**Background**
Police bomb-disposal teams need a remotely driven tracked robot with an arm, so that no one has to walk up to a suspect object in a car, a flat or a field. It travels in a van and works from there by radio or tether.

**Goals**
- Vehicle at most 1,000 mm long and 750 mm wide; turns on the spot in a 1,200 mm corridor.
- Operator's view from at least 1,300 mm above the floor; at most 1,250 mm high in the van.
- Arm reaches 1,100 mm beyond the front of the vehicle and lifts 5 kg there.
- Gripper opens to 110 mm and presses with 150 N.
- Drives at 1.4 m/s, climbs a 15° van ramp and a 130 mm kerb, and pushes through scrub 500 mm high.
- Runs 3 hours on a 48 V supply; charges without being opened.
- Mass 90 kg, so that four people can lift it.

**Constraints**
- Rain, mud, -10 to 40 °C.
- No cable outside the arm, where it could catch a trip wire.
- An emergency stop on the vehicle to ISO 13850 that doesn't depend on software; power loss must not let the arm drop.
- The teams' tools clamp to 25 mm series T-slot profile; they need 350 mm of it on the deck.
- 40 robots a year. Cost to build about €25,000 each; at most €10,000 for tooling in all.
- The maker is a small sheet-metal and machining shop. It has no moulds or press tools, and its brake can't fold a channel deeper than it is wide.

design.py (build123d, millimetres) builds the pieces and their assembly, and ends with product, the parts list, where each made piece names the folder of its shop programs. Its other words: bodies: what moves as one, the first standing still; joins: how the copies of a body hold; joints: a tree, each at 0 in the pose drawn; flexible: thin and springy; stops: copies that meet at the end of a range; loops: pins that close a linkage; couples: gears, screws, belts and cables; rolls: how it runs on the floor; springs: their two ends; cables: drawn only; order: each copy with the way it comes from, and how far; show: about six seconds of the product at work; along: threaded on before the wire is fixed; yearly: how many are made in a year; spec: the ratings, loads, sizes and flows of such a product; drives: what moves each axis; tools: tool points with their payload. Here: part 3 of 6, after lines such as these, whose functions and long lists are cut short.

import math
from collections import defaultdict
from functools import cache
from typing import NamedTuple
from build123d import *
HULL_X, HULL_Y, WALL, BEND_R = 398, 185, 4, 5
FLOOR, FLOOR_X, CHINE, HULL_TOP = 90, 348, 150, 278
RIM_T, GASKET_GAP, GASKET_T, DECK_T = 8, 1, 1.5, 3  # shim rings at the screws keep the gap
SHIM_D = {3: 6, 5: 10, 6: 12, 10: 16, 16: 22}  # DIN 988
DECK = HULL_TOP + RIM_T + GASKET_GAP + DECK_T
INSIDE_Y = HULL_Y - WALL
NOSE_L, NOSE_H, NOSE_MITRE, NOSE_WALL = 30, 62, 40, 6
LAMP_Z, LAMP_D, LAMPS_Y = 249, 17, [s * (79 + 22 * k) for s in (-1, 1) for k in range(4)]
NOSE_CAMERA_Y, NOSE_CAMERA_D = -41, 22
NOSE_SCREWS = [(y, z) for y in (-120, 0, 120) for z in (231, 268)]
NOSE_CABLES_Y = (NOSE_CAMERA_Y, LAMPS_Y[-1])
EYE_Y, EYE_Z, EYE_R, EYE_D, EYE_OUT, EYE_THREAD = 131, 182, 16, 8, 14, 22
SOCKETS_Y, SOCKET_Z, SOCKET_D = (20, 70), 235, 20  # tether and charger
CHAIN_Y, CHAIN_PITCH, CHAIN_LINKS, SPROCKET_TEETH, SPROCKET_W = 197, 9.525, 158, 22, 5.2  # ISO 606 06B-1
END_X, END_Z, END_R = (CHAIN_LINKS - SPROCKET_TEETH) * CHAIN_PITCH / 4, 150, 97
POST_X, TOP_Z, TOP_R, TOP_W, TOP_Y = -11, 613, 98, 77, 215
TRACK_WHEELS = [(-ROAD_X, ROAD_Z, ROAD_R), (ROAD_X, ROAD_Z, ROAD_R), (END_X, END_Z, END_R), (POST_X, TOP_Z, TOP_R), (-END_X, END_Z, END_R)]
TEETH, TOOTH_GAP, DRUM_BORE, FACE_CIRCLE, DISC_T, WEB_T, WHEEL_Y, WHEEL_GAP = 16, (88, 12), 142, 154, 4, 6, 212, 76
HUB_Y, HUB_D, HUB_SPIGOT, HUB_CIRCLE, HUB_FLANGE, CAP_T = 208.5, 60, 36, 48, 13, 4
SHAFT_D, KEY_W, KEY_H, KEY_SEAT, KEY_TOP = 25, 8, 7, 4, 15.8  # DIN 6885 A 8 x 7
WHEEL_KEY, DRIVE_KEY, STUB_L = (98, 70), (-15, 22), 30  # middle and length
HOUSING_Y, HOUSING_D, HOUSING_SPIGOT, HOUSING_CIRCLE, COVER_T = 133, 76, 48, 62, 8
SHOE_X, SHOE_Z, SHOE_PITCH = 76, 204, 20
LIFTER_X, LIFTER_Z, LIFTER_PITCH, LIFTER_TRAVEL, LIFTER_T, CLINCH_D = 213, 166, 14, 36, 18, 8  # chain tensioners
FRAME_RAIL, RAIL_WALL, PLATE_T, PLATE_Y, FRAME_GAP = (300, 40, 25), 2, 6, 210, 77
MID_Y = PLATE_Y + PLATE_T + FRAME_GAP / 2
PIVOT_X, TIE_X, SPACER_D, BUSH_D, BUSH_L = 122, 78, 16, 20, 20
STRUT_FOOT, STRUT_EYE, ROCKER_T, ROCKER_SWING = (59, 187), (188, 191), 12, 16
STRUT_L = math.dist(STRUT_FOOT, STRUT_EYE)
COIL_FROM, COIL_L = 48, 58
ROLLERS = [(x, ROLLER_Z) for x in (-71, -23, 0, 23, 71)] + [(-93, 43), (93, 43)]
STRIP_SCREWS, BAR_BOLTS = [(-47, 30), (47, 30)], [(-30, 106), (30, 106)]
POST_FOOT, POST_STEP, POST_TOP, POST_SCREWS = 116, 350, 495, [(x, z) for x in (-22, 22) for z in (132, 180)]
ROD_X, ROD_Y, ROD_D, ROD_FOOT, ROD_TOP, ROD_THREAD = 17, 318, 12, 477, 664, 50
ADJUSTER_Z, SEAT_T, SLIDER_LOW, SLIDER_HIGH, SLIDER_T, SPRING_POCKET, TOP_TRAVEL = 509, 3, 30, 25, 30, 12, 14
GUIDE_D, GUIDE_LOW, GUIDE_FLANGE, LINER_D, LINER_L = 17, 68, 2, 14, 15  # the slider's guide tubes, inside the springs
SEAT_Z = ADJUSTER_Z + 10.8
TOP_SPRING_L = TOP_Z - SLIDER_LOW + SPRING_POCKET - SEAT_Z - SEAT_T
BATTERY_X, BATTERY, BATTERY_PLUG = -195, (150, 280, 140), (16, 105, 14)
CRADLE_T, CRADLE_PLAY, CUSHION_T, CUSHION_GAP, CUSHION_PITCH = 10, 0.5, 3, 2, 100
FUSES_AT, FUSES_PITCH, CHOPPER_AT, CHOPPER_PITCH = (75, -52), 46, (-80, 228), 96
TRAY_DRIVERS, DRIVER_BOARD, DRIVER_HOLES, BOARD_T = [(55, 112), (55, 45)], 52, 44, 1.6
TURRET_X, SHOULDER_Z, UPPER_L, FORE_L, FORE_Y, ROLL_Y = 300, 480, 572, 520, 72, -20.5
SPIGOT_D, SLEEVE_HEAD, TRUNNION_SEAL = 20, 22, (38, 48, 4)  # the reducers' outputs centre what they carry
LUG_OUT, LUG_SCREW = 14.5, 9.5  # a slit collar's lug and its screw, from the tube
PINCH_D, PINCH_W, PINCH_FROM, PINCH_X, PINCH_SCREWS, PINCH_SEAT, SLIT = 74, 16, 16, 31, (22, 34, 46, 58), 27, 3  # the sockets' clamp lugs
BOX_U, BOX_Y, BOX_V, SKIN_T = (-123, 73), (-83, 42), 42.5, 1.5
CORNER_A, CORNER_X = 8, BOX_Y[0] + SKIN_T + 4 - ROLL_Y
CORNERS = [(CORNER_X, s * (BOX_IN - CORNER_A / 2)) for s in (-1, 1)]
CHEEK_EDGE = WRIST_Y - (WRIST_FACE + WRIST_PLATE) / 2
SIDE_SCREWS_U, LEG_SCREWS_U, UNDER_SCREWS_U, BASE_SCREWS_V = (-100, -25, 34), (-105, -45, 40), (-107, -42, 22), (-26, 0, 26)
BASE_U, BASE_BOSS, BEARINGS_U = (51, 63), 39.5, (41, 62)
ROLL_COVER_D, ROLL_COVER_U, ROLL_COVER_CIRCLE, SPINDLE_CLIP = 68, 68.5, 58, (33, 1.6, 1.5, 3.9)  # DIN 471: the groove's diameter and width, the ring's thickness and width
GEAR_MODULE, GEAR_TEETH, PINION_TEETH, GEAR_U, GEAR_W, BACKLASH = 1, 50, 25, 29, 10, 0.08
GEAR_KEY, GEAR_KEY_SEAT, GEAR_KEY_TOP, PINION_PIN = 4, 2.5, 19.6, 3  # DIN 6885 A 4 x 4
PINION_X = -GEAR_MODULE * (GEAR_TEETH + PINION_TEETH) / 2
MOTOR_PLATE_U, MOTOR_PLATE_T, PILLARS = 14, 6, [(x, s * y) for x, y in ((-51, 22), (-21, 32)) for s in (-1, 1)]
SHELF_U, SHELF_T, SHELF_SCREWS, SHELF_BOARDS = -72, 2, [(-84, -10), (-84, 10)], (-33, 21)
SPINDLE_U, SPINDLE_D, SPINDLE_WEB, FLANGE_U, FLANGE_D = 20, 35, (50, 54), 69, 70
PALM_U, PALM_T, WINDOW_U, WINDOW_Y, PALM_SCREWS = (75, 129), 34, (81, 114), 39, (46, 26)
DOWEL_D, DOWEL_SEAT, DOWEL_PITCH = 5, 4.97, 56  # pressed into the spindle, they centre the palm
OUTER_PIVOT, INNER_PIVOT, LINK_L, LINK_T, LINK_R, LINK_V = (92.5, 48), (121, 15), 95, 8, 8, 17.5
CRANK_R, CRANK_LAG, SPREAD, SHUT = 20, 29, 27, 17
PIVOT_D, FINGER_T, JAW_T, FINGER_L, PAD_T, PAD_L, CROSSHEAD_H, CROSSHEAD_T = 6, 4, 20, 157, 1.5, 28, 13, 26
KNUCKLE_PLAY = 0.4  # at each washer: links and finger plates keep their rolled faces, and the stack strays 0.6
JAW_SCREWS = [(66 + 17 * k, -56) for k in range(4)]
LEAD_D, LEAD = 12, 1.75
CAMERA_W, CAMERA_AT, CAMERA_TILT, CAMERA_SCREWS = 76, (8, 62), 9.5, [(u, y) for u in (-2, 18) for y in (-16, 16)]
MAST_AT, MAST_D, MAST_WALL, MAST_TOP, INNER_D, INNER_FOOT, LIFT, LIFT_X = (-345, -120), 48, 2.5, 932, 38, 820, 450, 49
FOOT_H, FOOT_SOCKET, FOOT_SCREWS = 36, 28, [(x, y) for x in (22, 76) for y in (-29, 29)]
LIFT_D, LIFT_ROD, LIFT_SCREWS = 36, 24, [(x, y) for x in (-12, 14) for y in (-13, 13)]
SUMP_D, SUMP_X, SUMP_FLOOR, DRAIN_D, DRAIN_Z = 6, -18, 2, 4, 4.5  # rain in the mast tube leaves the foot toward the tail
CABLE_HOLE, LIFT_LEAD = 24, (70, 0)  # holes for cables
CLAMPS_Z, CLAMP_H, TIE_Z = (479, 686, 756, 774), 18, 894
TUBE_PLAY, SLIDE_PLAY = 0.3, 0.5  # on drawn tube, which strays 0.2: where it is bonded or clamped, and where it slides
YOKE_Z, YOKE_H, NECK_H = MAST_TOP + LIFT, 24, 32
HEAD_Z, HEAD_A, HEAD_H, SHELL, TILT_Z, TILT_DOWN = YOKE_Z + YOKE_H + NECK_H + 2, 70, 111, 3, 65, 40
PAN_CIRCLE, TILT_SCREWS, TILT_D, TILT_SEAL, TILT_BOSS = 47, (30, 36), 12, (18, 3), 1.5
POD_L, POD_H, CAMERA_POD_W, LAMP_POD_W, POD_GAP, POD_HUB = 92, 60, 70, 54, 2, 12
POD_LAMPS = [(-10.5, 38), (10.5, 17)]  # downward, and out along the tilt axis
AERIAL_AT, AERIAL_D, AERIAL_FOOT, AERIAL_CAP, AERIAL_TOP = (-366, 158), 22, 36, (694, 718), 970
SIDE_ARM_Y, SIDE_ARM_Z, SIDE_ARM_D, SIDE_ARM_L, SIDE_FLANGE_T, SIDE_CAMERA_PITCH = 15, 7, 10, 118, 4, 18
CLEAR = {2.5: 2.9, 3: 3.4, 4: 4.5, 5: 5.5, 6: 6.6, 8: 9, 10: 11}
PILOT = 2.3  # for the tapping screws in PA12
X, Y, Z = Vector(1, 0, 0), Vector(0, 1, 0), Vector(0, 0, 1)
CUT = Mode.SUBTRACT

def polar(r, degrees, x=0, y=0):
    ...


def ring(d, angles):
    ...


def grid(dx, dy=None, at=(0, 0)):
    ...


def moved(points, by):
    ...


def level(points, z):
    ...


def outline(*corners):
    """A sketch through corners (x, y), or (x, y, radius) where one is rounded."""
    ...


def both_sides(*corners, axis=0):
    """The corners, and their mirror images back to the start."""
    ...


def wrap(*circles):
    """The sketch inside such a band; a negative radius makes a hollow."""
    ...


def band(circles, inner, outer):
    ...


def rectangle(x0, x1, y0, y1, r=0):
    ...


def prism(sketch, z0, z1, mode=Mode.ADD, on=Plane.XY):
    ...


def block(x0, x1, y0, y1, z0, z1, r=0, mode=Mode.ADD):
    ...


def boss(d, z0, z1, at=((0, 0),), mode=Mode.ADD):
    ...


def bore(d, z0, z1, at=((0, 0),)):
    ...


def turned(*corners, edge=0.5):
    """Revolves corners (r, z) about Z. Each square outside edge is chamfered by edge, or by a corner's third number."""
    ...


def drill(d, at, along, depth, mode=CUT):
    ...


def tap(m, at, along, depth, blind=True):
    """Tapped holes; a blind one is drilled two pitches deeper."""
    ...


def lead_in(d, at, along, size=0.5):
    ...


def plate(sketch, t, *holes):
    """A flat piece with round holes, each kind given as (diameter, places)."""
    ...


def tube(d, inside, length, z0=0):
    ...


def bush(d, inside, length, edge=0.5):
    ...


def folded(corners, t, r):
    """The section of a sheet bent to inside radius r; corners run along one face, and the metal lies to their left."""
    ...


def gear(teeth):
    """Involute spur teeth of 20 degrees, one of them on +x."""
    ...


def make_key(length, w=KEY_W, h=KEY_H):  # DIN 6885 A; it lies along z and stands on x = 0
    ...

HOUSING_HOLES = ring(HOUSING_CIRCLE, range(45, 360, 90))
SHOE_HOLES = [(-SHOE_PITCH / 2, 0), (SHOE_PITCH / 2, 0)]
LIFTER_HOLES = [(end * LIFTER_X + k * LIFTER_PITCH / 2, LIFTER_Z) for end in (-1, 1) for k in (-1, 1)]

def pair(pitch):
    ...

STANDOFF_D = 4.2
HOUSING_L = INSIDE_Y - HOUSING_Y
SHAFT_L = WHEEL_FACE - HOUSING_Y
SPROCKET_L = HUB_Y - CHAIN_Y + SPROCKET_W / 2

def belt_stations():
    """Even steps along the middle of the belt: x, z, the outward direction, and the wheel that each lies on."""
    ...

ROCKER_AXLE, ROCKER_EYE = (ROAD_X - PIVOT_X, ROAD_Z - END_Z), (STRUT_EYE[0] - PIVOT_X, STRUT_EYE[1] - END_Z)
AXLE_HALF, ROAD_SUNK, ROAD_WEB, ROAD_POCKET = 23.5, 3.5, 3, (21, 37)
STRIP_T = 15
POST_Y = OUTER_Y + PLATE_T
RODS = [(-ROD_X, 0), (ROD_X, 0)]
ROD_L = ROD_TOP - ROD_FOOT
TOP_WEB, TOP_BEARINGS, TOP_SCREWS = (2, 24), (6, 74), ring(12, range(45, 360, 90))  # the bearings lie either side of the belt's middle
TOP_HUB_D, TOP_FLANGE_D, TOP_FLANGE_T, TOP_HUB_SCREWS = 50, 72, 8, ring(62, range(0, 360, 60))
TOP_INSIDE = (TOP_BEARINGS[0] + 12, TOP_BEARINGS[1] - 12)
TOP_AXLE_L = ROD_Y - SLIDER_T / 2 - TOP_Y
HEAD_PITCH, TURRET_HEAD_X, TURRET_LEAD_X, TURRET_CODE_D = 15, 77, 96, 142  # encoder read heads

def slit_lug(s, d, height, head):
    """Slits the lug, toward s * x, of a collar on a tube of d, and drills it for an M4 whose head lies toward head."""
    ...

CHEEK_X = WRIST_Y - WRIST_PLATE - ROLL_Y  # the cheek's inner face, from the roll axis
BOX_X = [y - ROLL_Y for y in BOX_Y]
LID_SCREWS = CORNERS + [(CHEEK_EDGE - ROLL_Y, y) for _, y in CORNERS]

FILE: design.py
WRIST_COVER = [(BOX_X[1], BOX_V), (BOX_X[0], BOX_V), (BOX_X[0], -BOX_V)]
UNDER_SCREWS = [(CHEEK_EDGE - ROLL_Y, u) for u in LEG_SCREWS_U] + [(CORNER_X, u) for u in UNDER_SCREWS_U]


def make_wrist_cover():
    with BuildPart() as p:
        prism(folded(WRIST_COVER, SKIN_T, SKIN_T), *BOX_U)
        drill(CLEAR[3], [(BOX_X[0], v, u) for u in SIDE_SCREWS_U for _, v in CORNERS], X, 2 * SKIN_T)
        drill(CLEAR[3], [(CHEEK_EDGE - ROLL_Y, BOX_V, u) for u in LEG_SCREWS_U], -Y, SKIN_T)
        drill(CLEAR[3], [(x, BOX_V, u) for u, x in CAMERA_SCREWS], -Y, SKIN_T)
        drill(6, [(0, BOX_V, CAMERA_AT[0])], -Y, SKIN_T)
    return p.part


def make_wrist_floor():  # y is u; a piece of its own, as the brake folds no channel deeper than wide
    return plate(rectangle(BOX_X[0] + SKIN_T, BOX_X[1], *BOX_U, 0.5), SKIN_T, (CLEAR[3], UNDER_SCREWS))


def wrist_lid_outline():  # it stands 1 out all round, as a drip edge
    return rectangle(BOX_X[0] - 1, BOX_X[1] + 1, -BOX_V - 1, BOX_V + 1, 2)


def make_wrist_lid():
    return plate(wrist_lid_outline(), SKIN_T, (CLEAR[3], LID_SCREWS))


def lid_gasket(side, screws):
    """Closed-cell EPDM; stops at the screws keep it squeezed by a third."""
    with BuildSketch() as window:
        add(side)
        offset(amount=-12)
    return plate(side - window.sketch, GASKET_T, (SHIM_D[3], screws))


def make_wrist_gasket():
    return lid_gasket(wrist_lid_outline(), LID_SCREWS)


SHELF = [(BOX_X[0] + 3, SHELF_U), (CHEEK_X, SHELF_U), (CHEEK_X, SHELF_U - 22)]
SLIP_RING_SCREWS = ring(32, (90, 210, 330))


def make_wrist_shelf():
    with BuildPart() as p:
        prism(folded(SHELF[::-1], SHELF_T, SHELF_T), -29, 29, on=Plane.XZ)
        bore(22.5, SHELF_U - SHELF_T, SHELF_U)
        bore(33, SHELF_U - SHELF_T, SHELF_U, [(PINION_X, 0)])  # for the roll motor's brake
        bore(3, SHELF_U - SHELF_T, SHELF_U, SLIP_RING_SCREWS)
        bore(STANDOFF_D, SHELF_U - SHELF_T, SHELF_U, [q for x in SHELF_BOARDS for q in grid(DRIVER_HOLES, at=(x, 0))])
        drill(CLEAR[4], [(CHEEK_X, v, u) for u, v in SHELF_SCREWS], -X, SHELF_T)
    return p.part


def make_slip_ring():  # its flange lies on z = 0
    with BuildPart() as p:
        boss(38, 0, 2.5)
        boss(22, -3, 24)
        bore(8.1, 14, 24)
        bore(CLEAR[3], 0, 2.5, SLIP_RING_SCREWS)
    return p.part


GRIP_MOTOR_L = 92


def make_slip_ring_rotor():
    with BuildPart() as p:
        boss(8, 14.1, SPINDLE_WEB[0] - GRIP_MOTOR_L - SHELF_U)
    return p.part


ROLL_MOTOR_SCREWS, GRIP_MOTOR_SCREWS = ring(26, range(45, 360, 90)), ring(19, range(45, 360, 90))
ROLL_HEAD_Y = 29


def make_motor_plate():
    return plate(both_sides((-58, -28, 4), (-44, -28), (-30, -37.5, 4), (14, -37.5, 4), axis=1), MOTOR_PLATE_T, (SPINDLE_D + 2, [(0, 0)]), (12, [(PINION_X, 0)]), (CLEAR[4], PILLARS),
                 (CLEAR[3], moved(ROLL_MOTOR_SCREWS, (PINION_X, 0))), (2.5, moved(pair(HEAD_PITCH), (0, ROLL_HEAD_Y))))


PILLAR_L = BASE_U[0] - MOTOR_PLATE_U - MOTOR_PLATE_T


def make_pillar():
    return bush(8, CLEAR[4], PILLAR_L, 0.3)


def make_roll_gear():
    with BuildPart() as p:
        prism(gear(GEAR_TEETH), 0, GEAR_W)
        boss(SPINDLE_D + 4, GEAR_W, BEARINGS_U[0] - GEAR_U)
        bore(SPINDLE_D - 0.05, 0, BEARINGS_U[0] - GEAR_U)
        block(0, GEAR_KEY_TOP, -GEAR_KEY / 2, GEAR_KEY / 2, 0, BEARINGS_U[0] - GEAR_U, mode=CUT)
    return p.part


PINION_HUB = 7


def make_roll_pinion():
    with BuildPart() as p:
        prism(gear(PINION_TEETH), 0, GEAR_W)
        turned((0, -PINION_HUB), (9, -PINION_HUB, 0), (9, -0.8), (9.8, 0), (0, 0))
        bore(8, -PINION_HUB, GEAR_W)
        drill(PINION_PIN, [(-9, 0, -PINION_HUB / 2)], X, 18)
    return p.part


GEAR_KEY_AT = Pos(SPINDLE_D / 2 - GEAR_KEY_SEAT, 0, GEAR_U + GEAR_W / 2)


def make_gear_key():
    return make_key(GEAR_W, GEAR_KEY, GEAR_KEY)


def make_roll_spindle():  # holds the gripper's motor and a 7001
    r, land, (w0, w1), (groove, width, *_) = SPINDLE_D / 2, TRUNNION_SEAL[0] / 2, SPINDLE_WEB, SPINDLE_CLIP
    with BuildPart() as p:
        turned((13.1, SPINDLE_U), (r, SPINDLE_U), (r, BEARINGS_U[1]), (land, BEARINGS_U[1]), (land, FLANGE_U), (FLANGE_D / 2, FLANGE_U), (FLANGE_D / 2, PALM_U[0]), (14, PALM_U[0]), (14, PALM_U[0] - 8),
               (12.5, PALM_U[0] - 8), (12.5, w1), (5, w1), (5, w0), (13.1, w0))
        add(tube(SPINDLE_D, groove, width, GEAR_U - width), mode=CUT)
        bore(CLEAR[2.5], w0, w1, GRIP_MOTOR_SCREWS)
        tap(4, level(grid(*PALM_SCREWS), PALM_U[0]), -Z, PALM_U[0] - FLANGE_U, blind=False)
        bore(DOWEL_SEAT, FLANGE_U, PALM_U[0], pair(DOWEL_PITCH))
        with Locations(GEAR_KEY_AT):
            add(make_gear_key(), mode=CUT)
    return p.part


def make_spindle_clip():
    groove, _, t, width = SPINDLE_CLIP
    with BuildPart() as p:
        add(tube(groove + 2 * width, groove, t))
        block(0, groove, -1.5, 1.5, 0, t, mode=CUT)
    return p.part


TANG, TANG_U, TANG_SLOT = 3, 57, (3.2, 5.5)  # the motor's tang, and width and depth of its slot in the lead screw
LEAD_PLAY = 0.2  # the lead screw's end play between its bearing and its thrust washer


def make_grip_motor_shaft():
    with BuildPart() as p:
        boss(6, -9.9, TANG_U - SPINDLE_WEB[0] + 5)
        for s in (-1, 1):
            block(-4, 4, s * (TANG / 2 - 0.02), s * 4, TANG_U - SPINDLE_WEB[0] - 0.5, 20, mode=CUT)
    return p.part


def make_thrust_washer():  # behind the lead screw, for the push that opens the fingers
    return bush(14, 6.1, TANG_U - SPINDLE_WEB[1] - LEAD_PLAY, 0.3)


LEAD_END = WINDOW_U[1] - 0.3

def make_lead_screw():
    r, (width, depth) = LEAD_D / 2, TANG_SLOT
    with BuildPart() as p:
        turned((0, TANG_U), (7.2, TANG_U), (7.2, PALM_U[0] - 8), (r, PALM_U[0] - 8), (r, LEAD_END, 1.2), (3.98, LEAD_END), (3.98, LEAD_END + 7), (0, LEAD_END + 7))
        block(-8, 8, -width / 2, width / 2, TANG_U, TANG_U + depth, mode=CUT)
    return p.part


# ================================================================ gripper (x is u, y runs across the fingers)
CRANK = polar(CRANK_R, -90 - CRANK_LAG)
STAGGER = (INNER_PIVOT[0] - OUTER_PIVOT[0], INNER_PIVOT[1] - OUTER_PIVOT[1])
JAW_FACE = PAD_T - polar(LINK_L, SHUT, *OUTER_PIVOT)[1]  # from the knuckle
PIN_HALF = LINK_V + LINK_T


def make_palm():
    (u0, u1), t = PALM_U, PALM_T / 2
    with BuildPart() as p:
        prism(both_sides((u0, -57, 2), (108, -57, 8), (122, -44, 8), (u1, -24, 8), axis=1), -t, t)
        block(*WINDOW_U, -WINDOW_Y - 2, WINDOW_Y + 2, -t, t, 4.2, CUT)
        bore(PIVOT_D + 0.05, -t, t, [(u, s * y) for u, y in (OUTER_PIVOT, INNER_PIVOT) for s in (-1, 1)])
        drill(19, [(u0, 0, 0)], X, WINDOW_U[0] - u0)
        drill(8.05, [(WINDOW_U[1], 0, 0)], X, u1 - WINDOW_U[1])
        drill(CLEAR[4], [(u0, y, v) for y, v in grid(*PALM_SCREWS)], X, u1 - u0)  # the key reaches the screws through the front bar
        drill(DOWEL_D + 0.02, [(u0, y, v) for y, v in pair(DOWEL_PITCH)], X, WINDOW_U[0] - u0)
    return p.part


def make_crosshead():
    h, t, end = CROSSHEAD_H / 2, CROSSHEAD_T / 2, WINDOW_Y - 1.5
    with BuildPart() as p:
        block(-h, h, -end, end, -t, t, 2.5)
        for s in (-1, 1):
            prism(wrap((0, s * 27, PIVOT_D / 2 + 0.025), (0, s * 45, PIVOT_D / 2 + 0.025)), -t, t, CUT)
            for z0, z1 in ((-t, 4 - t), (t - 4, t)):  # it passes between the heads of the palm's screws
                block(-h, h, s * 12, s * end, z0, z1, mode=CUT)
        drill(LEAD_D, [(-h, 0, 0)], X, CROSSHEAD_H)
    return p.part


def make_inner_link():
    return plate(wrap((0, 0, LINK_R), (LINK_L, 0, LINK_R)), LINK_T, (PIVOT_D, [(0, 0), (LINK_L, 0)]))


def make_outer_link():
    """A bell crank: the crosshead works its short arm."""
    return plate(wrap((0, 0, LINK_R), (*CRANK, 6.5), (14, -LINK_R - 10, -10), (LINK_L, 0, LINK_R)), LINK_T, (PIVOT_D, [(0, 0), (LINK_L, 0), CRANK]))


def make_finger_plate():
    return plate(outline((-12, 8, 8), (28, -1, 8), (46, -36, 6), (120, -43, 6), (137, -59, 6), (FINGER_L, -65, 2), (FINGER_L, JAW_FACE), (FINGER_L - PAD_L - 2, JAW_FACE), (120, -69), (62, -69), (56, -73), (24, -73),
                         (12, -65, 2), (30, -60, 3), (14, -36, 6), (-8, -8, 8)), FINGER_T, (PIVOT_D + 0.05, [(0, 0), STAGGER]), (CLEAR[3], JAW_SCREWS), (6, [(74.5, -47), (91.5, -48), (108.5, -49), (50, -52)]))


def make_jaw():
    with BuildPart() as p:
        prism(outline((60, -49, 2), (120, -49, 4), (137, -59.5, 6), (FINGER_L, -65, 2), (FINGER_L, JAW_FACE), (FINGER_L - PAD_L - 2, JAW_FACE), (120, -69, 6), (60, -69, 2)), -JAW_T / 2, JAW_T / 2)
        bore(PILOT, -JAW_T / 2, JAW_T / 2, JAW_SCREWS)
    return p.part


def make_jaw_pad():
    return plate(rectangle(0, PAD_L, -JAW_T / 2 - FINGER_T, JAW_T / 2 + FINGER_T, 1), PAD_T)


def make_finger_spacer():
    return bush(10, PIVOT_D + 0.2, JAW_T)


WASHER_T = LINK_V - JAW_T / 2 - FINGER_T - KNUCKLE_PLAY


def make_finger_washer():
    return bush(12, PIVOT_D + 0.2, WASHER_T, 0.3)


def make_link_pin():
    r = PIVOT_D / 2 - 0.015
    with BuildPart() as p:
        turned((0, -PIN_HALF - 1.5), (5, -PIN_HALF - 1.5), (5, -PIN_HALF, 0), (r, -PIN_HALF), (r, PIN_HALF, 0), (2.5, PIN_HALF), (2.5, PIN_HALF + 0.75), (r, PIN_HALF + 0.75, 0), (r, PIN_HALF + 2.5), (0, PIN_HALF + 2.5))
    return p.part


# ================================================================ cameras: printed shells, open to one side, with a lid on a gasket
CAMERA_BACK, CAMERA_FRONT, CAMERA_AXIS = -70, 46, 36
CAMERA_LID_SCREWS = [(CAMERA_BACK + 6, 6), (CAMERA_FRONT - 6, 6), (CAMERA_FRONT - 6, 66), (CAMERA_BACK + 6, 55)]
LENS_PITCH = 30


def camera_side():
    """The wrist camera from the side; it looks along +x, and y points away from the wrist box."""
    return outline(*[(*c, 1.5) for c in ((CAMERA_BACK, 0), (CAMERA_FRONT, 0), (CAMERA_FRONT, 72), (-22, 74), (CAMERA_BACK, 60))])


def shell(side, width, screws, floor=SHELL):
    """The lid lies at width, on stops that stand through its gasket."""
    with BuildSketch() as room:
        add(side)
        offset(amount=-SHELL)
    prism(side, 0, width - GASKET_GAP)
    prism(room.sketch, floor, width, CUT)
    boss(9, 0, width - GASKET_GAP, screws)
    boss(SHIM_D[3], 0, width, screws)
    bore(PILOT, width - 10, width, screws)


def lens_holes(x, y, z, d):
    drill(d, [(x, y, z)], -X, SHELL)
    drill(CLEAR[3], [(x, y + a, z + b) for a, b in grid(LENS_PITCH)], -X, SHELL)


def make_camera_housing():
    """In the wrist's own frame: x is u, z stands off the box's front."""
    with BuildPart() as body:
        shell(camera_side(), CAMERA_W - SKIN_T, CAMERA_LID_SCREWS)
        lens_holes(CAMERA_FRONT, CAMERA_AXIS, CAMERA_W / 2, 26)
    with BuildPart() as p:
        add(body.part.moved(CAMERA_FRAME))
        prism(outline((CAMERA_AT[0] - 16, BOX_V), (CAMERA_AT[0] + 16, BOX_V), *[polar(k, -CAMERA_TILT, CAMERA_AT[0], CAMERA_AT[1] + 1) for k in (16, -16)]), -22, 22, on=Plane.XZ)
        bore(PILOT, BOX_V, BOX_V + 10, CAMERA_SCREWS)
        bore(8, BOX_V, CAMERA_AT[1] + 6, [(CAMERA_AT[0], 0)])
    return p.part


CAMERA_FRAME = Pos(CAMERA_AT[0], 0, CAMERA_AT[1]) * Rot(0, CAMERA_TILT, 0) * Plane((0, CAMERA_W / 2, 0), x_dir=X, z_dir=-Y).location


def make_camera_lid():
    return plate(camera_side(), SKIN_T, (CLEAR[3], CAMERA_LID_SCREWS))


def make_camera_gasket():
    return lid_gasket(camera_side(), CAMERA_LID_SCREWS)


def make_camera_block(length):
    """A camera with its glass at z = 0."""
    with BuildPart() as p:
        block(-19, 19, -19, 19, -length, 0, 3)
        bore(24, -1.5, 0)
        bore(3, -7, 0, grid(LENS_PITCH))
    return p.part


# ================================================================ mast
OUTER_FOOT = DECK + FOOT_H - FOOT_SOCKET
MAST_BORE = MAST_D - 2 * MAST_WALL
LIFT_L = MAST_TOP - DECK - FOOT_H
LIFT_HOLES = moved(LIFT_SCREWS, (LIFT_X, 0))


def make_mast_foot():
    with BuildPart() as p:
        prism(wrap((0, 0, 29), (22, -29, 7), (76, -29, 7), (76, 29, 7), (22, 29, 7)), 0, FOOT_H)
        bore(MAST_D + TUBE_PLAY, FOOT_H - FOOT_SOCKET, FOOT_H)
        lead_in(MAST_D + TUBE_PLAY, [(0, 0, FOOT_H)], -Z)
        bore(CABLE_HOLE, 0, FOOT_H)
        bore(13, 0, FOOT_H, [LIFT_LEAD])
        bore(CLEAR[5], 0, FOOT_H, FOOT_SCREWS + LIFT_HOLES)
        bore(9.5, FOOT_H - 7, FOOT_H, FOOT_SCREWS)
        bore(9.5, 0, 14, LIFT_HOLES)
        bore(SUMP_D, SUMP_FLOOR, FOOT_H, [(SUMP_X, 0)])
        drill(DRAIN_D, [(SUMP_X, 0, DRAIN_Z)], -X, MAST_D / 2)
    return p.part


BUSH_SEAT, PISTON_SEAT, GUIDE_L, BUSH_SCREW_Z, PISTON_GROOVE = 44, 37.4, 30, MAST_TOP - 21, (4, 7)


def make_mast_tube():
    top = MAST_TOP - 6 - OUTER_FOOT
    with BuildPart() as p:
        turned((MAST_BORE / 2, 0, 0), (MAST_D / 2, 0), (MAST_D / 2, top), (BUSH_SEAT / 2, top), (BUSH_SEAT / 2, top - GUIDE_L - 1), (MAST_BORE / 2, top - GUIDE_L - 1, 0))
        drill(3, [(0, -MAST_D / 2, BUSH_SCREW_Z - OUTER_FOOT)], Y, MAST_D)
    return p.part


def make_lift_tube():
    r, top = INNER_D / 2, YOKE_Z + YOKE_H - INNER_FOOT
    with BuildPart() as p:
        turned((r - 2, 0, 0), (PISTON_SEAT / 2, 0), (PISTON_SEAT / 2, GUIDE_L), (r, GUIDE_L, 0), (r, top), (r - 2, top, 0))
        add(tube(INNER_D, PISTON_SEAT - 1, PISTON_GROOVE[1] - PISTON_GROOVE[0], PISTON_GROOVE[0]), mode=CUT)
    return p.part


def make_mast_bush():  # the press closes its bore by 0.11; z = 0 is its top
    r = (INNER_D + SLIDE_PLAY) / 2
    with BuildPart() as p:
        turned((r, -6 - GUIDE_L), (BUSH_SEAT / 2 + 0.045, -6 - GUIDE_L), (BUSH_SEAT / 2 + 0.045, -6), (MAST_D / 2 + 1, -6), (MAST_D / 2 + 1, 0), (r, 0))
        drill(3.2, [(0, -MAST_D / 2, BUSH_SCREW_Z - MAST_TOP)], Y, MAST_D)  # for the tips of two screws
    return p.part


def make_mast_piston():  # its barb snaps into the lift tube's groove
    r, out, (z0, z1) = PISTON_SEAT / 2 - 0.02, (MAST_BORE - SLIDE_PLAY) / 2, PISTON_GROOVE
    with BuildPart() as p:
        turned((r, 0), (out, 0), (out, GUIDE_L), (r, GUIDE_L), (r, z1 - 0.2), (r - 0.4, z0 + 1.2), (r - 0.4, z0 + 0.2, 0), (r, z0 + 0.2))
    return p.part


def make_lift_case():
    with BuildPart() as p:
        block(-21, 42, -21, 21, 0, 60, 3)
        boss(42, 60, 150)
        boss(LIFT_D, 150, LIFT_L)
        bore(30, 120, LIFT_L - 10)
        bore(LIFT_ROD + 0.1, 120, LIFT_L)
        bore(5, 0, 12, LIFT_SCREWS)
    return p.part


def make_lift_rod():  # z = 0 is the top of its case
    with BuildPart() as p:
        boss(29.9, -20, -10)
        boss(LIFT_ROD, -10, LIFT + 10)
        bore(8, LIFT - 6, LIFT + 10)
    return p.part


def clamp_outline(big, small, lug, width):
    with BuildSketch() as s:
        add(wrap((0, 0, big / 2 + 4), (LIFT_X, 0, small / 2 + 4)))
        add(rectangle(-big / 2 - lug, 0, -width / 2, width / 2, 2))
        fillet([v for v in s.vertices() if abs(abs(v.Y) - width / 2) < 0.01 and abs(math.hypot(v.X, v.Y) - big / 2 - 4) < 0.01], 3.5)
    return s.sketch


def make_mast_clamp():
    """A cross screw draws it shut round the tube, which leaves the piston's bore round."""
    with BuildPart() as p:
        add(plate(clamp_outline(MAST_D, LIFT_D, LUG_OUT, PINCH_W), CLAMP_H, (MAST_D + TUBE_PLAY, [(0, 0)]), (LIFT_D + TUBE_PLAY, [(LIFT_X, 0)])))
        slit_lug(-1, MAST_D, CLAMP_H, -Y)
    return p.part


def make_mast_tie():
    return plate(band([(0, 0, MAST_D / 2), (LIFT_X, 0, LIFT_D / 2)], 0, 1.3), 4.8)


def make_mast_yoke():  # the neck's spigot backs the tube under its set screw
    with BuildPart() as p:
        add(plate(clamp_outline(INNER_D + 4, LIFT_ROD, 10, 14), YOKE_H, (INNER_D + TUBE_PLAY, [(0, 0)]), (CLEAR[8], [(LIFT_X, 0)])))
        bore(LIFT_ROD + 0.1, 0, 10, [(LIFT_X, 0)])
        drill(6, [(0, 0, YOKE_H / 2)], -X, MAST_D)
    return p.part


def make_mast_neck():
    spigot = (INNER_D - TUBE_PLAY) / 2 - 2
    with BuildPart() as p:
        turned((TILT_D / 2, -25), (spigot, -25), (spigot, 0), (20, 0), (20, NECK_H), (TILT_D / 2, NECK_H))
        drill(5, [(0, 0, NECK_H - 10)], -X, 20)
    return p.part


HEAD_LID_SCREWS, PAN_SCREWS = grid(HEAD_A - 12), ring(PAN_CIRCLE, range(45, 360, 90))
TILT_HOLES = grid(*TILT_SCREWS)


def head_side():
    return rectangle(-HEAD_A / 2, HEAD_A / 2, -HEAD_A / 2, HEAD_A / 2, 2)


def make_head_box():
    a = HEAD_A / 2
    with BuildPart() as p:
        shell(head_side(), HEAD_H, HEAD_LID_SCREWS)
        bore(TILT_D + 4, 0, SHELL)
        bore(CLEAR[3], 0, SHELL, PAN_SCREWS)
        for s in (-1, 1):  # seats of the tilt shaft's seals
            drill(TILT_SEAL[0] + 6, [(0, s * a, TILT_Z)], s * Y, TILT_BOSS, Mode.ADD)
            drill(TILT_SEAL[0], [(0, s * (a + TILT_BOSS), TILT_Z)], -s * Y, TILT_SEAL[1])
        drill(TILT_D + 1, [(0, -a, TILT_Z)], Y, HEAD_A)
        drill(CLEAR[3], [(x, -a, TILT_Z + z) for x, z in TILT_HOLES], Y, SHELL)
    return p.part


def make_head_lid():
    return plate(head_side(), SKIN_T, (CLEAR[3], HEAD_LID_SCREWS))


def make_head_gasket():
    return lid_gasket(head_side(), HEAD_LID_SCREWS)


def make_pan_servo():
    with BuildPart() as p:
        add(tube(54, 20.2, 34))
        bore(3, 0, 7, PAN_SCREWS)
    return p.part


def make_pan_output():
    with BuildPart() as p:
        turned((3.5, -25), (TILT_D / 2 - 0.01, -25), (TILT_D / 2 - 0.01, 0.2), (10, 0.2), (10, 34), (3.5, 34), edge=0)
    return p.part


def make_tilt_servo():
    with BuildPart() as p:
        block(-20, 20, -23, 23, 0, 28, 3)
        bore(20.2, 0, 28)
        bore(3, 0, 7, TILT_HOLES)
    return p.part


def make_tilt_output():
    with BuildPart() as p:
        add(tube(20, TILT_D + 0.02, 36))
        drill(4, [(0, 0, 32)], -Y, 10)
    return p.part


TILT_HALF, TILT_WAY = HEAD_A / 2 + POD_GAP + POD_HUB, 16


def make_tilt_shaft():
    with BuildPart() as p:
        add(bush(TILT_D, 7, 2 * TILT_HALF))
        drill(7, [(0, 0, TILT_HALF + TILT_WAY)], Y, TILT_D)
        tap(3, [(-TILT_D / 2, 0, z) for z in (POD_HUB / 2, 2 * TILT_HALF - POD_HUB / 2)], X, TILT_D / 2, blind=False)
    return p.part


POD_SCREWS = grid(POD_L - 12, POD_H - 12)


def pod_side():
    return rectangle(-POD_L / 2, POD_L / 2, -POD_H / 2, POD_H / 2, 2)


def pod(width):
    """Looks along +x; z runs out along the tilt axis."""
    shell(pod_side(), width, POD_SCREWS)
    block(-POD_L / 2, 0, -6, 6, 0, POD_HUB)
    boss(TILT_D + 10, 0, POD_HUB)
    bore(TILT_D + 0.2, 0, POD_HUB)
    drill(CLEAR[3], [(0, 0, POD_HUB / 2)], -X, POD_L / 2)
    drill(6.5, [(-POD_L / 2, 0, POD_HUB / 2)], X, POD_L / 2 - 11.5)


def make_camera_pod():
    with BuildPart() as p:
        pod(CAMERA_POD_W)
        lens_holes(POD_L / 2, 0, CAMERA_POD_W - 22, 26)
    return p.part


def make_lamp_pod():
    lamps = [(POD_L / 2, y, z) for y, z in POD_LAMPS]
    with BuildPart() as p:
        pod(LAMP_POD_W)
        drill(LAMP_D + 5, lamps, -X, 2 * SHELL, Mode.ADD)
        drill(LAMP_D + 0.2, lamps, -X, 2 * SHELL)
    return p.part


def make_pod_lid():
    return plate(pod_side(), SKIN_T, (CLEAR[3], POD_SCREWS))


def make_pod_gasket():
    return lid_gasket(pod_side(), POD_SCREWS)


# ================================================================ antenna posts
AERIAL_TUBE_Z = (DECK + 12, AERIAL_CAP[0] + 14)
CAP_H = AERIAL_CAP[1] - AERIAL_CAP[0]
POST_LEAD_Z = AERIAL_CAP[0] + SIDE_ARM_Z


def make_antenna_foot():
    with BuildPart() as p:
        turned((4, -13), (8, -13, 1.3), (8, -3, 0), (6.6, -3), (6.6, 0), (14, 0), (14, AERIAL_FOOT, 1), ((AERIAL_D + TUBE_PLAY) / 2, AERIAL_FOOT), ((AERIAL_D + TUBE_PLAY) / 2, 12), (4, 12))
    return p.part


def make_antenna_post():
    with BuildPart() as p:
        add(tube(AERIAL_D, AERIAL_D - 4, AERIAL_TUBE_Z[1] - AERIAL_TUBE_Z[0]))
        drill(6, [(0, 0, POST_LEAD_Z - AERIAL_TUBE_Z[0])], Y, AERIAL_D)  # for the side camera's lead
    return p.part


def make_post_cap():
    """Its sleeve for the side arm points along +y."""
    with BuildSketch() as s:
        Circle(15)
        add(rectangle(-8, 8, 0, 40, 2))
        fillet([v for v in s.vertices() if abs(abs(v.X) - 8) < 0.01 and abs(math.hypot(v.X, v.Y) - 15) < 0.01], 6.5)
    with BuildPart() as p:
        prism(s.sketch, 0, CAP_H)
        block(-20, 20, 22, 70, 2 * SIDE_ARM_Z, CAP_H, mode=CUT)
        bore(AERIAL_D + TUBE_PLAY, 0, 14)
        bore(10, 0, CAP_H)
        drill(SIDE_ARM_D + 0.05, [(0, SIDE_ARM_Y, SIDE_ARM_Z)], Y, 40)
        drill(6, [(0, 0, SIDE_ARM_Z)], Y, SIDE_ARM_Y)  # for the side camera's lead
    return p.part


def make_side_arm():
    """Hollow for the camera's lead; z runs from the post cap out to the camera, and x is up."""
    with BuildPart() as p:
        r, flange = SIDE_ARM_D / 2, SIDE_ARM_L - SIDE_FLANGE_T
        turned((3, 0), (r, 0), (r, flange), (13, flange), (13, SIDE_ARM_L), (3, SIDE_ARM_L))
        bore(CLEAR[3], flange, SIDE_ARM_L, pair(SIDE_CAMERA_PITCH))
    return p.part


def make_cable_bush(d, wall):  # its flange stands on z = 0, its barb catches behind the wall
    with BuildPart() as p:
        turned((d / 2 - 0.7, -wall - 1.5), (d / 2 - 0.2, -wall - 1.5), (d / 2 + 0.25, -wall - 0.1), (d / 2, -wall - 0.1, 0), (d / 2, 0), (d / 2 + 1.5, 0), (d / 2 + 1.5, 1), (d / 2 - 0.7, 1), edge=0.2)
    return p.part


def make_grommet(wall):  # rubber; it seals a lead of 2 in a hole of 6
    with BuildPart() as p:
        add(make_cable_bush(6, wall))
        add(tube(5.2, 2, wall + 2.5, -wall - 1.5))
    return p.part


def make_side_camera():
    with BuildPart() as p:
        prism(rectangle(-17, 17, -22, 0, 8), -13, 13, on=Plane.XZ)
        drill(14, [(0, -13, -11)], Y, 1.5)
        bore(3, -7, 0, pair(SIDE_CAMERA_PITCH))
    return p.part


def make_antenna_base():
    with BuildPart() as p:
        turned((0, -10), (5, -10), (5, 0), (9, 0), (9, 26, 3), (0, 26))
    return p.part


def make_whip(length):
    with BuildPart() as p:
        turned((0, 0), (5, 0), (5, 48), (3.5, 56), (3.5, length / 2), (2, length), (0, length))
    return p.part


def make_stub_antenna():
    with BuildPart() as p:
        turned((0, -12), (5, -12), (5, 0), (8, 0), (8, 24), (4.5, 30), (4.5, 130), (3, 218), (0, 218))
    return p.part


# ================================================================ assembly, in its order
# Screws in metal and plain nuts go in with medium thread locker, which also seals those through hull and deck
# Nose, bearing housings, plinth, mast foot, lift actuator, radio box, antenna feet and side cameras are bedded in non-setting sealant
# So are the wrist box's cover, floor, cheek and base along all their seams, roll cover, camera housing, pan servo, the cameras behind their windows and the pods on their shaft
# Pressed bearings (k5), liners, seals, keys (P9), pins, clinch nuts and standoffs are drawn at their nominal sizes
PLACES, BODIES, JOINS, JOINTS, LOOPS, COUPLES, SPRINGS, STOPS, DRIVES = defaultdict(list), defaultdict(list, hull=[]), [], [], [], [], [], [], []
FLIP, HERE, SIDE = Rot(180, 0, 0), Location(), Plane.XZ.location
SIDES = {"right": -1, "left": 1}


def point(frame, *p):
    return [round(v, 3) for v in (frame * Pos(*p or (0, 0, 0))).position]


def way_of(frame, way=Z):
    return [round(v, 5) for v in (frame * Pos(way)).position - frame.position]


def aim(frame, origin, z, x=None):
    return frame * Plane(origin, x_dir=x, z_dir=z).location


def on(frame, points, z=0, flip=False):
    """Places on a face of that frame; flipped ones look along -z."""
    return [frame * Pos(x, y, z) * (FLIP if flip else HERE) for x, y in points]


def join(how, first, *others):
    JOINS.extend([first, other, how] for other in others)


def hinge(name, base, frame, way=Z, span=None, kind="hinge", **words):
    """A joint, and the body of the same name that it moves."""
    JOINTS.append({"name": name, "type": kind, "on": base, "moves": name, "at": point(frame), "axis": way_of(frame, way), **({"range": span} if span else {}), **words})


def drive(joint, by, rated, peak, speed, brake):
    DRIVES.append({"joint": joint, "by": by[:2], "rated": rated, "peak": peak, "speed": speed, "brake": brake})


class Bench:
    """The steps of one sub-assembly. Ways are given in the frame of the piece that comes."""

    def __init__(self, name, body="hull"):
        self.name, self.body, self.steps = name, body, []

    def copy(self, piece, place, body=None):
        PLACES[piece].append(place)
        BODIES[body or self.body].append(name := f"{piece}-{len(PLACES[piece])}")
        return name

    def step(self, names, frame, way, travel=None, **words):
        if "path" in words or "in_place" in words or not self.steps:
            self.steps.append({"put": names, **words})
        else:
            self.steps.append({"put": names, "from": way_of(frame, way), "travel": travel or 80, **words})

    def put(self, piece, place, way=Z, body=None, **words):
        self.step([name := self.copy(piece, place, body)], place, way, **words)
        return name

    def many(self, piece, places, way=Z, body=None, **words):
        names = [self.copy(piece, place, body) for place in places]
        for direction in dict.fromkeys(ways := [tuple(way_of(place, way)) for place in places]):
            self.step([n for n, w in zip(names, ways) if w == direction], HERE, direction, **words)
        return names

    def unit(self, place, way, *parts, **words):
        """The parts of one bought unit, each as (piece, body) or (piece, body, place)."""
        self.step(names := [self.copy(part[0], part[2] if len(part) > 2 else place, part[1]) for part in parts], place, way, **words)
        return names

    def bearing(self, size, place, way, inner, outer, **words):
        return self.unit(place, way, (f"Bearing {size} inner", inner), (f"Bearing {size} outer", outer), **words)

    def screws(self, kind, m, length, places, body=None, travel=None):
        return self.many(f"{kind} screw M{m}x{length}", places, Z, body, travel=travel or length + 3)

    def take(self, bench, frame=HERE, way=Z, **words):
        self.steps.append({"group": bench.name, "steps": bench.steps})
        self.step(["@" + bench.name], frame, way, **words)


def flank(s, x, z, out):
    """On side s, with z pointing away from the hull and y up."""
    return aim(HERE, (x, s * out, z), s * Y, -s * X)


def flanks(s, points, out, inward=False):
    return [flank(s, x, z, out) * (FLIP if inward else HERE) for x, z in points]


def flat(s, out, t):
    """For a flat piece drawn from the side, that lies from out to out + t."""
    return Pos(0, s * out + t * (s > 0), 0) * SIDE


def wheel_frame(s, end):
    """At the hull's middle, turned so that the wheel's teeth lie between the belt's lugs."""
    ways = [way for _, _, way, k in belt_stations() if k is not None and TRACK_WHEELS[k][0] == end * END_X]
    turn = (ways[0] + (ways[-1] - ways[0]) % 360 / 2 + 180 / TEETH * (len(ways) % 2)) % (360 / TEETH)
    return flank(s, end * END_X, END_Z, 0) * Rot(0, 0, -s * turn)


ENDS = {"rear": -1, "front": 1}
DRIVEN = "rear"  # the chains take the drive to the front wheels
AXLES, WHEELS, BOARDS = {}, {}, []
BATTERY_FRAME = Pos(BATTERY_X, 0, FLOOR + WALL)
line = Bench("robot")


def build_hull():
    belly = line.put("Belly", HERE)
    cradle = line.put("Battery cradle", BATTERY_FRAME)
    sides = []
    for side, s in SIDES.items():
        wall = Bench(f"{side} side plate")
        sides.append(wall.put("Side plate", flat(s, INSIDE_Y, WALL)))
        join("press", sides[-1], *wall.many("Clinch nut M5", flanks(s, LIFTER_HOLES, INSIDE_Y, True), travel=15))
        line.take(wall, HERE, s * Y)
    rim = line.put("Rim", Pos(0, 0, HULL_TOP))
    join("weld", belly, cradle, *sides)  # TIG
    join("weld", rim, belly, *sides)
    front, rear = aim(HERE, (HULL_X, 0, 0), X, Y), aim(HERE, (-HULL_X, 0, 0), -X, -Y)
    for y in (-EYE_Y, EYE_Y):
        eye, place = Bench(f"tow eye {y}"), front * Pos(y, EYE_Z) * Rot(0, 0, 90)
        eye.put("Tow eye", place)
        eye.many("Thin nut M8", on(place, pair(2 * EYE_R)), -Z, travel=20)
        line.take(eye, place)
        line.many("Lock nut M8", on(place, pair(2 * EYE_R), -WALL, True), travel=300)
    nose, face = Bench("nose"), front * Pos(0, LAMP_Z, NOSE_L)
    bar = nose.put("Nose", Pos(HULL_X, 0, LAMP_Z))
    join("glue", bar, *nose.many("Head lamp", on(face, [(y, 0) for y in LAMPS_Y])), nose.put("Drive camera", face * Pos(NOSE_CAMERA_Y, 0)))
    line.take(nose, front)
    join("snap", belly, *line.many("Cable bush 12", on(front, [(y, LAMP_Z) for y in NOSE_CABLES_Y], -WALL, True), travel=300))
    line.screws("Cap", 5, 12, on(front, NOSE_SCREWS, -WALL, True), travel=300)
    for piece, y in zip(("Tether socket", "Charging socket"), SOCKETS_Y):
        line.put(piece, place := rear * Pos(-y, SOCKET_Z))
        line.put("Panel nut M20", place * Pos(0, 0, -WALL) * FLIP, travel=30)
    line.put("Brake chopper", place := aim(HERE, (WALL - HULL_X, *CHOPPER_AT), X, Y), path=[[260, 0, 0], [0, 0, 200]])  # the hull is its heat sink
    line.screws("Button", 4, 10, on(place, pair(CHOPPER_PITCH), -WALL, True))
    join("glue", belly, *line.many("Battery cushion", on(BATTERY_FRAME, pair(CUSHION_PITCH)), path=[[0, 0, 20], [60, 0, 0], [0, 0, 200]]))


def build_drive(side, s):
    """The two axles of a side."""
    for name, end in ENDS.items():
        body, axle, still = f"{side} {name} wheel", wheel_frame(s, end) * Pos(0, 0, HOUSING_Y), flank(s, end * END_X, END_Z, HOUSING_Y)
        driven, key = DRIVEN == name, lambda z: axle * Pos(SHAFT_D / 2 - KEY_SEAT, 0, z)
        g = Bench(body + " shaft", body)  # a sleeve presses each inner ring up to its shoulder, with the shaft's other end on the anvil
        shaft = g.put("Drive shaft" if driven else "Idler shaft", axle)
        rings = [g.bearing("6005", axle * Pos(0, 0, HOUSING_L - 13), Z, body, "hull", travel=SHAFT_L), g.bearing("6005", axle, -Z, body, "hull")]
        join("press", shaft, *[r[0] for r in rings])
        if driven:
            join("press", shaft, g.put("Key 8x7x22", key(DRIVE_KEY[0]), X))
        b = Bench(body + " axle")
        housing = b.put("Bearing housing", still)
        join("press", housing, b.put("Shaft seal", still * Pos(0, 0, HOUSING_L)))
        b.take(g, axle, -Z, travel=SHAFT_L + 5)  # the outer rings slide in; tape over the keyseat guards the seal's greased lip
        line.take(b, path=[[0, -s * 145, 0], [-end * 260, 0, 0], [0, 0, 200]])
        if not driven:
            line.put("Bearing cover", still * Pos(0, 0, -COVER_T), path=[[0, -s * 20, 0], [-end * 260, 0, 0], [0, 0, 200]])
        AXLES[side, name] = body, axle, still, shaft
        hinge(body, "hull", flank(s, end * END_X, END_Z, HOUSING_Y + HOUSING_L / 2), s * Z)


def build_chain(side, s):
    """The gearmotor, and the chain from its axle to the other."""
    sprockets = {}
    for name, end in ENDS.items():
        body, axle, still, shaft = AXLES[side, name]
        if DRIVEN == name:
            motor = line.unit(still * Rot(0, 0, 90), Z, ("Track motor", "hull"), ("Track motor output", body, axle), path=[[0, -s * (STUB_L + 2), 0], [0, 0, 10], [-end * 260, 0, 0], [0, 0, 200]])
            drive(body, motor, 30, 60, 900, True)
        line.screws("Button", 5, 60, on(still, HOUSING_HOLES, HULL_Y - HOUSING_Y))
        join("press", shaft, line.put("Key 8x7x70", axle * Pos(SHAFT_D / 2 - KEY_SEAT, 0, WHEEL_KEY[0]), X, body))
        place = axle * Pos(0, 0, HUB_Y - SPROCKET_L - HOUSING_Y)
        sprockets[name] = line.put("Sprocket", place, Z, body, travel=120)
        line.screws("Set", 5, 8, [aim(place, (-SHAFT_D / 2 - 8, 0, SPROCKET_L - 4.5), -X)], body)
    chain = line.put("Chain", flank(s, 0, END_Z, CHAIN_Y), in_place="opened")
    other = next(name for name in ENDS if name != DRIVEN)
    COUPLES.append({"follows": f"{side} {other} wheel", "drive": f"{side} {DRIVEN} wheel", "between": [sprockets[other], sprockets[DRIVEN]], "belt": chain})
    line.put("Chain shoe", place := flank(s, SHOE_X, SHOE_Z, HULL_Y))
    line.screws("Button", 5, 35, on(place, SHOE_HOLES, 20))
    line.many("Lock nut M5", on(place, SHOE_HOLES, -WALL, True), travel=60)
    line.many("Chain lifter", flanks(s, moved(pair(2 * LIFTER_X), (0, LIFTER_Z)), HULL_Y))
    line.many("Washer M5", flanks(s, LIFTER_HOLES, HULL_Y + LIFTER_T))
    line.screws("Cap", 5, 30, flanks(s, LIFTER_HOLES, HULL_Y + LIFTER_T + 1))


def build_roller_bar(bench, side, s, out, face):
    """Inside the frame plate at out; face is 1 where the rollers look outward."""
    b, bar = Bench(f"{side} roller bar {face}"), out - face * PLATE_T
    b.put("Roller bar", flat(s, bar, PLATE_T))
    b.put("Guide strip", flat(s, bar - STRIP_T if face > 0 else bar + PLATE_T, STRIP_T), s * face * Z)
    front = bar + PLATE_T * (face > 0)
    b.screws("Bright", 4, 16, flanks(s, STRIP_SCREWS, front, face < 0))
    for k, place in enumerate(flanks(s, ROLLERS, front, face < 0)):
        b.unit(place, Z, ("Roller stud", "hull"), ("Roller", roller := f"{side} {'outer' if face > 0 else 'inner'} roller {k + 1}"), travel=10)
        hinge(roller, "hull", place * Pos(0, 0, 4), s * face * Z)
    bench.take(b, HERE, -s * face * Y)
    bench.screws("Button", 6, 20, places := flanks(s, BAR_BOLTS, front + face * PLATE_T, face < 0))
    bench.many("Lock nut M6", [place * Pos(0, 0, -2 * PLATE_T) * FLIP for place in places], travel=12)

def build_post(side, s):
    b, slider, up = Bench(f"{side} post"), f"{side} tensioner", aim(HERE, (POST_X, s * ROD_Y, 0), Z, X * -s)
    b.put("Post", flank(s, POST_X, 0, POST_Y))
    for k, place in enumerate(on(up, RODS)):
        rod = Bench(f"{side} guide rod {k + 1}")
        rod.put("Guide rod", place * Pos(0, 0, ROD_FOOT))
        for z in (ADJUSTER_Z, POST_TOP):  # the nuts run on from the threaded foot
            rod.put("Nut M12", place * Pos(0, 0, z), -Z, travel=ROD_THREAD)
        b.take(rod, travel=25)
    seats = b.many("Spring seat", on(up, RODS, SEAT_Z), travel=ROD_L)
    for spring, (x, _) in zip(b.many("Top spring", on(up, RODS, SEAT_Z + SEAT_T), travel=ROD_L), RODS):
        SPRINGS.append({"copy": spring, "from": ["hull", point(up, x, 0, SEAT_Z + SEAT_T)], "to": [slider, point(up, x, 0, SEAT_Z + SEAT_T + TOP_SPRING_L)]})
    head = Bench(slider, slider)
    join("press", head.put("Slider", up * Pos(0, 0, TOP_Z)), *(guides := head.many("Guide tube", on(up, RODS, TOP_Z), -Z)))
    for guide, place in zip(guides, on(up, RODS, TOP_Z)):
        join("press", guide, head.put("Guide liner", place * Pos(0, 0, -GUIDE_LOW), -Z), head.put("Guide liner", place * Pos(0, 0, SLIDER_HIGH - LINER_L)))
    b.take(head, travel=130)
    b.put("Top bar", up * Pos(0, 0, ROD_TOP))
    b.screws("Bright cap", 6, 20, on(up, RODS, ROD_TOP + 9))
    hinge(slider, "hull", up * Pos(0, 0, TOP_Z), Z, [-TOP_TRAVEL, 0], "slide")
    STOPS.append({"joint": slider, "at": -TOP_TRAVEL, "between": [guides[0], seats[0]]})
    return b


def fit_top_wheel(side, s):
    """Hung into the slack belt, lifted to the slider and screwed on; a belt is changed the same way."""
    slider, wheel = f"{side} tensioner", f"{side} top wheel"
    w, centre = Bench(wheel, wheel), flank(s, POST_X, TOP_Z, TOP_Y)
    hub = w.put("Top hub", centre)
    w.put("Circlip 42", centre * Pos(0, 0, TOP_INSIDE[0]), -Z)
    w.put("Circlip 42", centre * Pos(0, 0, TOP_INSIDE[1]) * FLIP, -Z)
    near = w.bearing("6004", centre * Pos(0, 0, TOP_BEARINGS[0]), -Z, slider, wheel)
    w.put("Top spacer", centre * Pos(0, 0, TOP_INSIDE[0]), Z, slider)
    join("press", hub, near[1], w.bearing("6004", centre * Pos(0, 0, TOP_INSIDE[1]), Z, slider, wheel)[1])
    WHEELS[wheel] = w.put("Top wheel", centre, -Z)
    w.screws("Button", 4, 30, on(centre, TOP_HUB_SCREWS, TOP_WEB[0], True))
    w.put("Top axle", centre, Z, slider, travel=100)
    w.put("Top washer", centre * Pos(0, 0, TOP_BEARINGS[0] - 3), -Z, slider)
    w.screws("Cap", 3, 12, on(centre, TOP_SCREWS, TOP_BEARINGS[0] - 3, True), slider)
    line.take(w, path=[[0, 0, -60], [0, -s * 120, 0]])
    line.screws("Cap", 10, 35, [centre * Pos(0, 0, TOP_AXLE_L + SLIDER_T - 10)], slider)
    hinge(wheel, slider, centre * Pos(0, 0, sum(TOP_BEARINGS) / 2), s * Z)


def build_rocker(side, s, name, end):
    """A bell crank with twin road wheels and its strut."""
    rocker, strut, rod = (f"{side} {name} {what}" for what in ("rocker", "strut", "strut rod"))
    b, pivot = Bench(rocker, rocker), aim(HERE, (end * PIVOT_X, s * MID_Y, END_Z), -end * Y, end * X)
    arm = b.put("Rocker", pivot * Pos(0, 0, -ROCKER_T / 2))
    hub = pivot * Pos(*ROCKER_AXLE)
    join("press", arm, b.put("Pivot bush", pivot * Pos(0, 0, -BUSH_L / 2)), b.put("Road axle", hub))
    for k, turn in enumerate((HERE, FLIP)):
        body, face = f"{side} {name} road wheel {k + 1}", hub * turn * Pos(0, 0, AXLE_HALF + 10)
        w = Bench(body, body)
        join("press", tyre := w.put("Road wheel", face * Pos(0, 0, ROAD_SUNK)), w.bearing("6201", face * Pos(0, 0, -10), Z, rocker, body)[1])
        w.put("Circlip 32", face)
        b.take(w, face)
        b.put("Washer M8", face)
        b.screws("Button", 8, 16, [face * Pos(0, 0, 1.6)])
        hinge(body, rocker, Pos(point(face, 0, 0, -5)), Y)
        WHEELS[body] = tyre
    foot, eye = (Vector(end * x, s * MID_Y, z) for x, z in (STRUT_FOOT, STRUT_EYE))
    along = aim(HERE, foot, eye - foot, s * Y)
    parts = b.unit(along, -Z, ("Strut barrel", strut), ("Strut rod", rod), ("Strut spring", strut, along * Pos(0, 0, COIL_FROM)))
    b.screws("Bright", 8, 35, [aim(along, (11.2, 0, STRUT_L), X)], rod)
    b.put("Lock nut M8", aim(along, (-11.2, 0, STRUT_L), -X), Z, rod, travel=20)
    hinge(rocker, "hull", pivot, Z, [0, ROCKER_SWING])
    hinge(strut, "hull", along, -end * s * X, [0, 12])
    hinge(rod, strut, along * Pos(0, 0, 64), Z, [-14, 0], "slide")
    LOOPS.append({"between": [rod, rocker], "at": list(eye), "axis": [0, 1, 0]})
    SPRINGS.append({"copy": parts[2], "from": [strut, point(along, 0, 0, COIL_FROM)], "to": [rod, point(along, 0, 0, COIL_FROM + COIL_L)]})
    return b
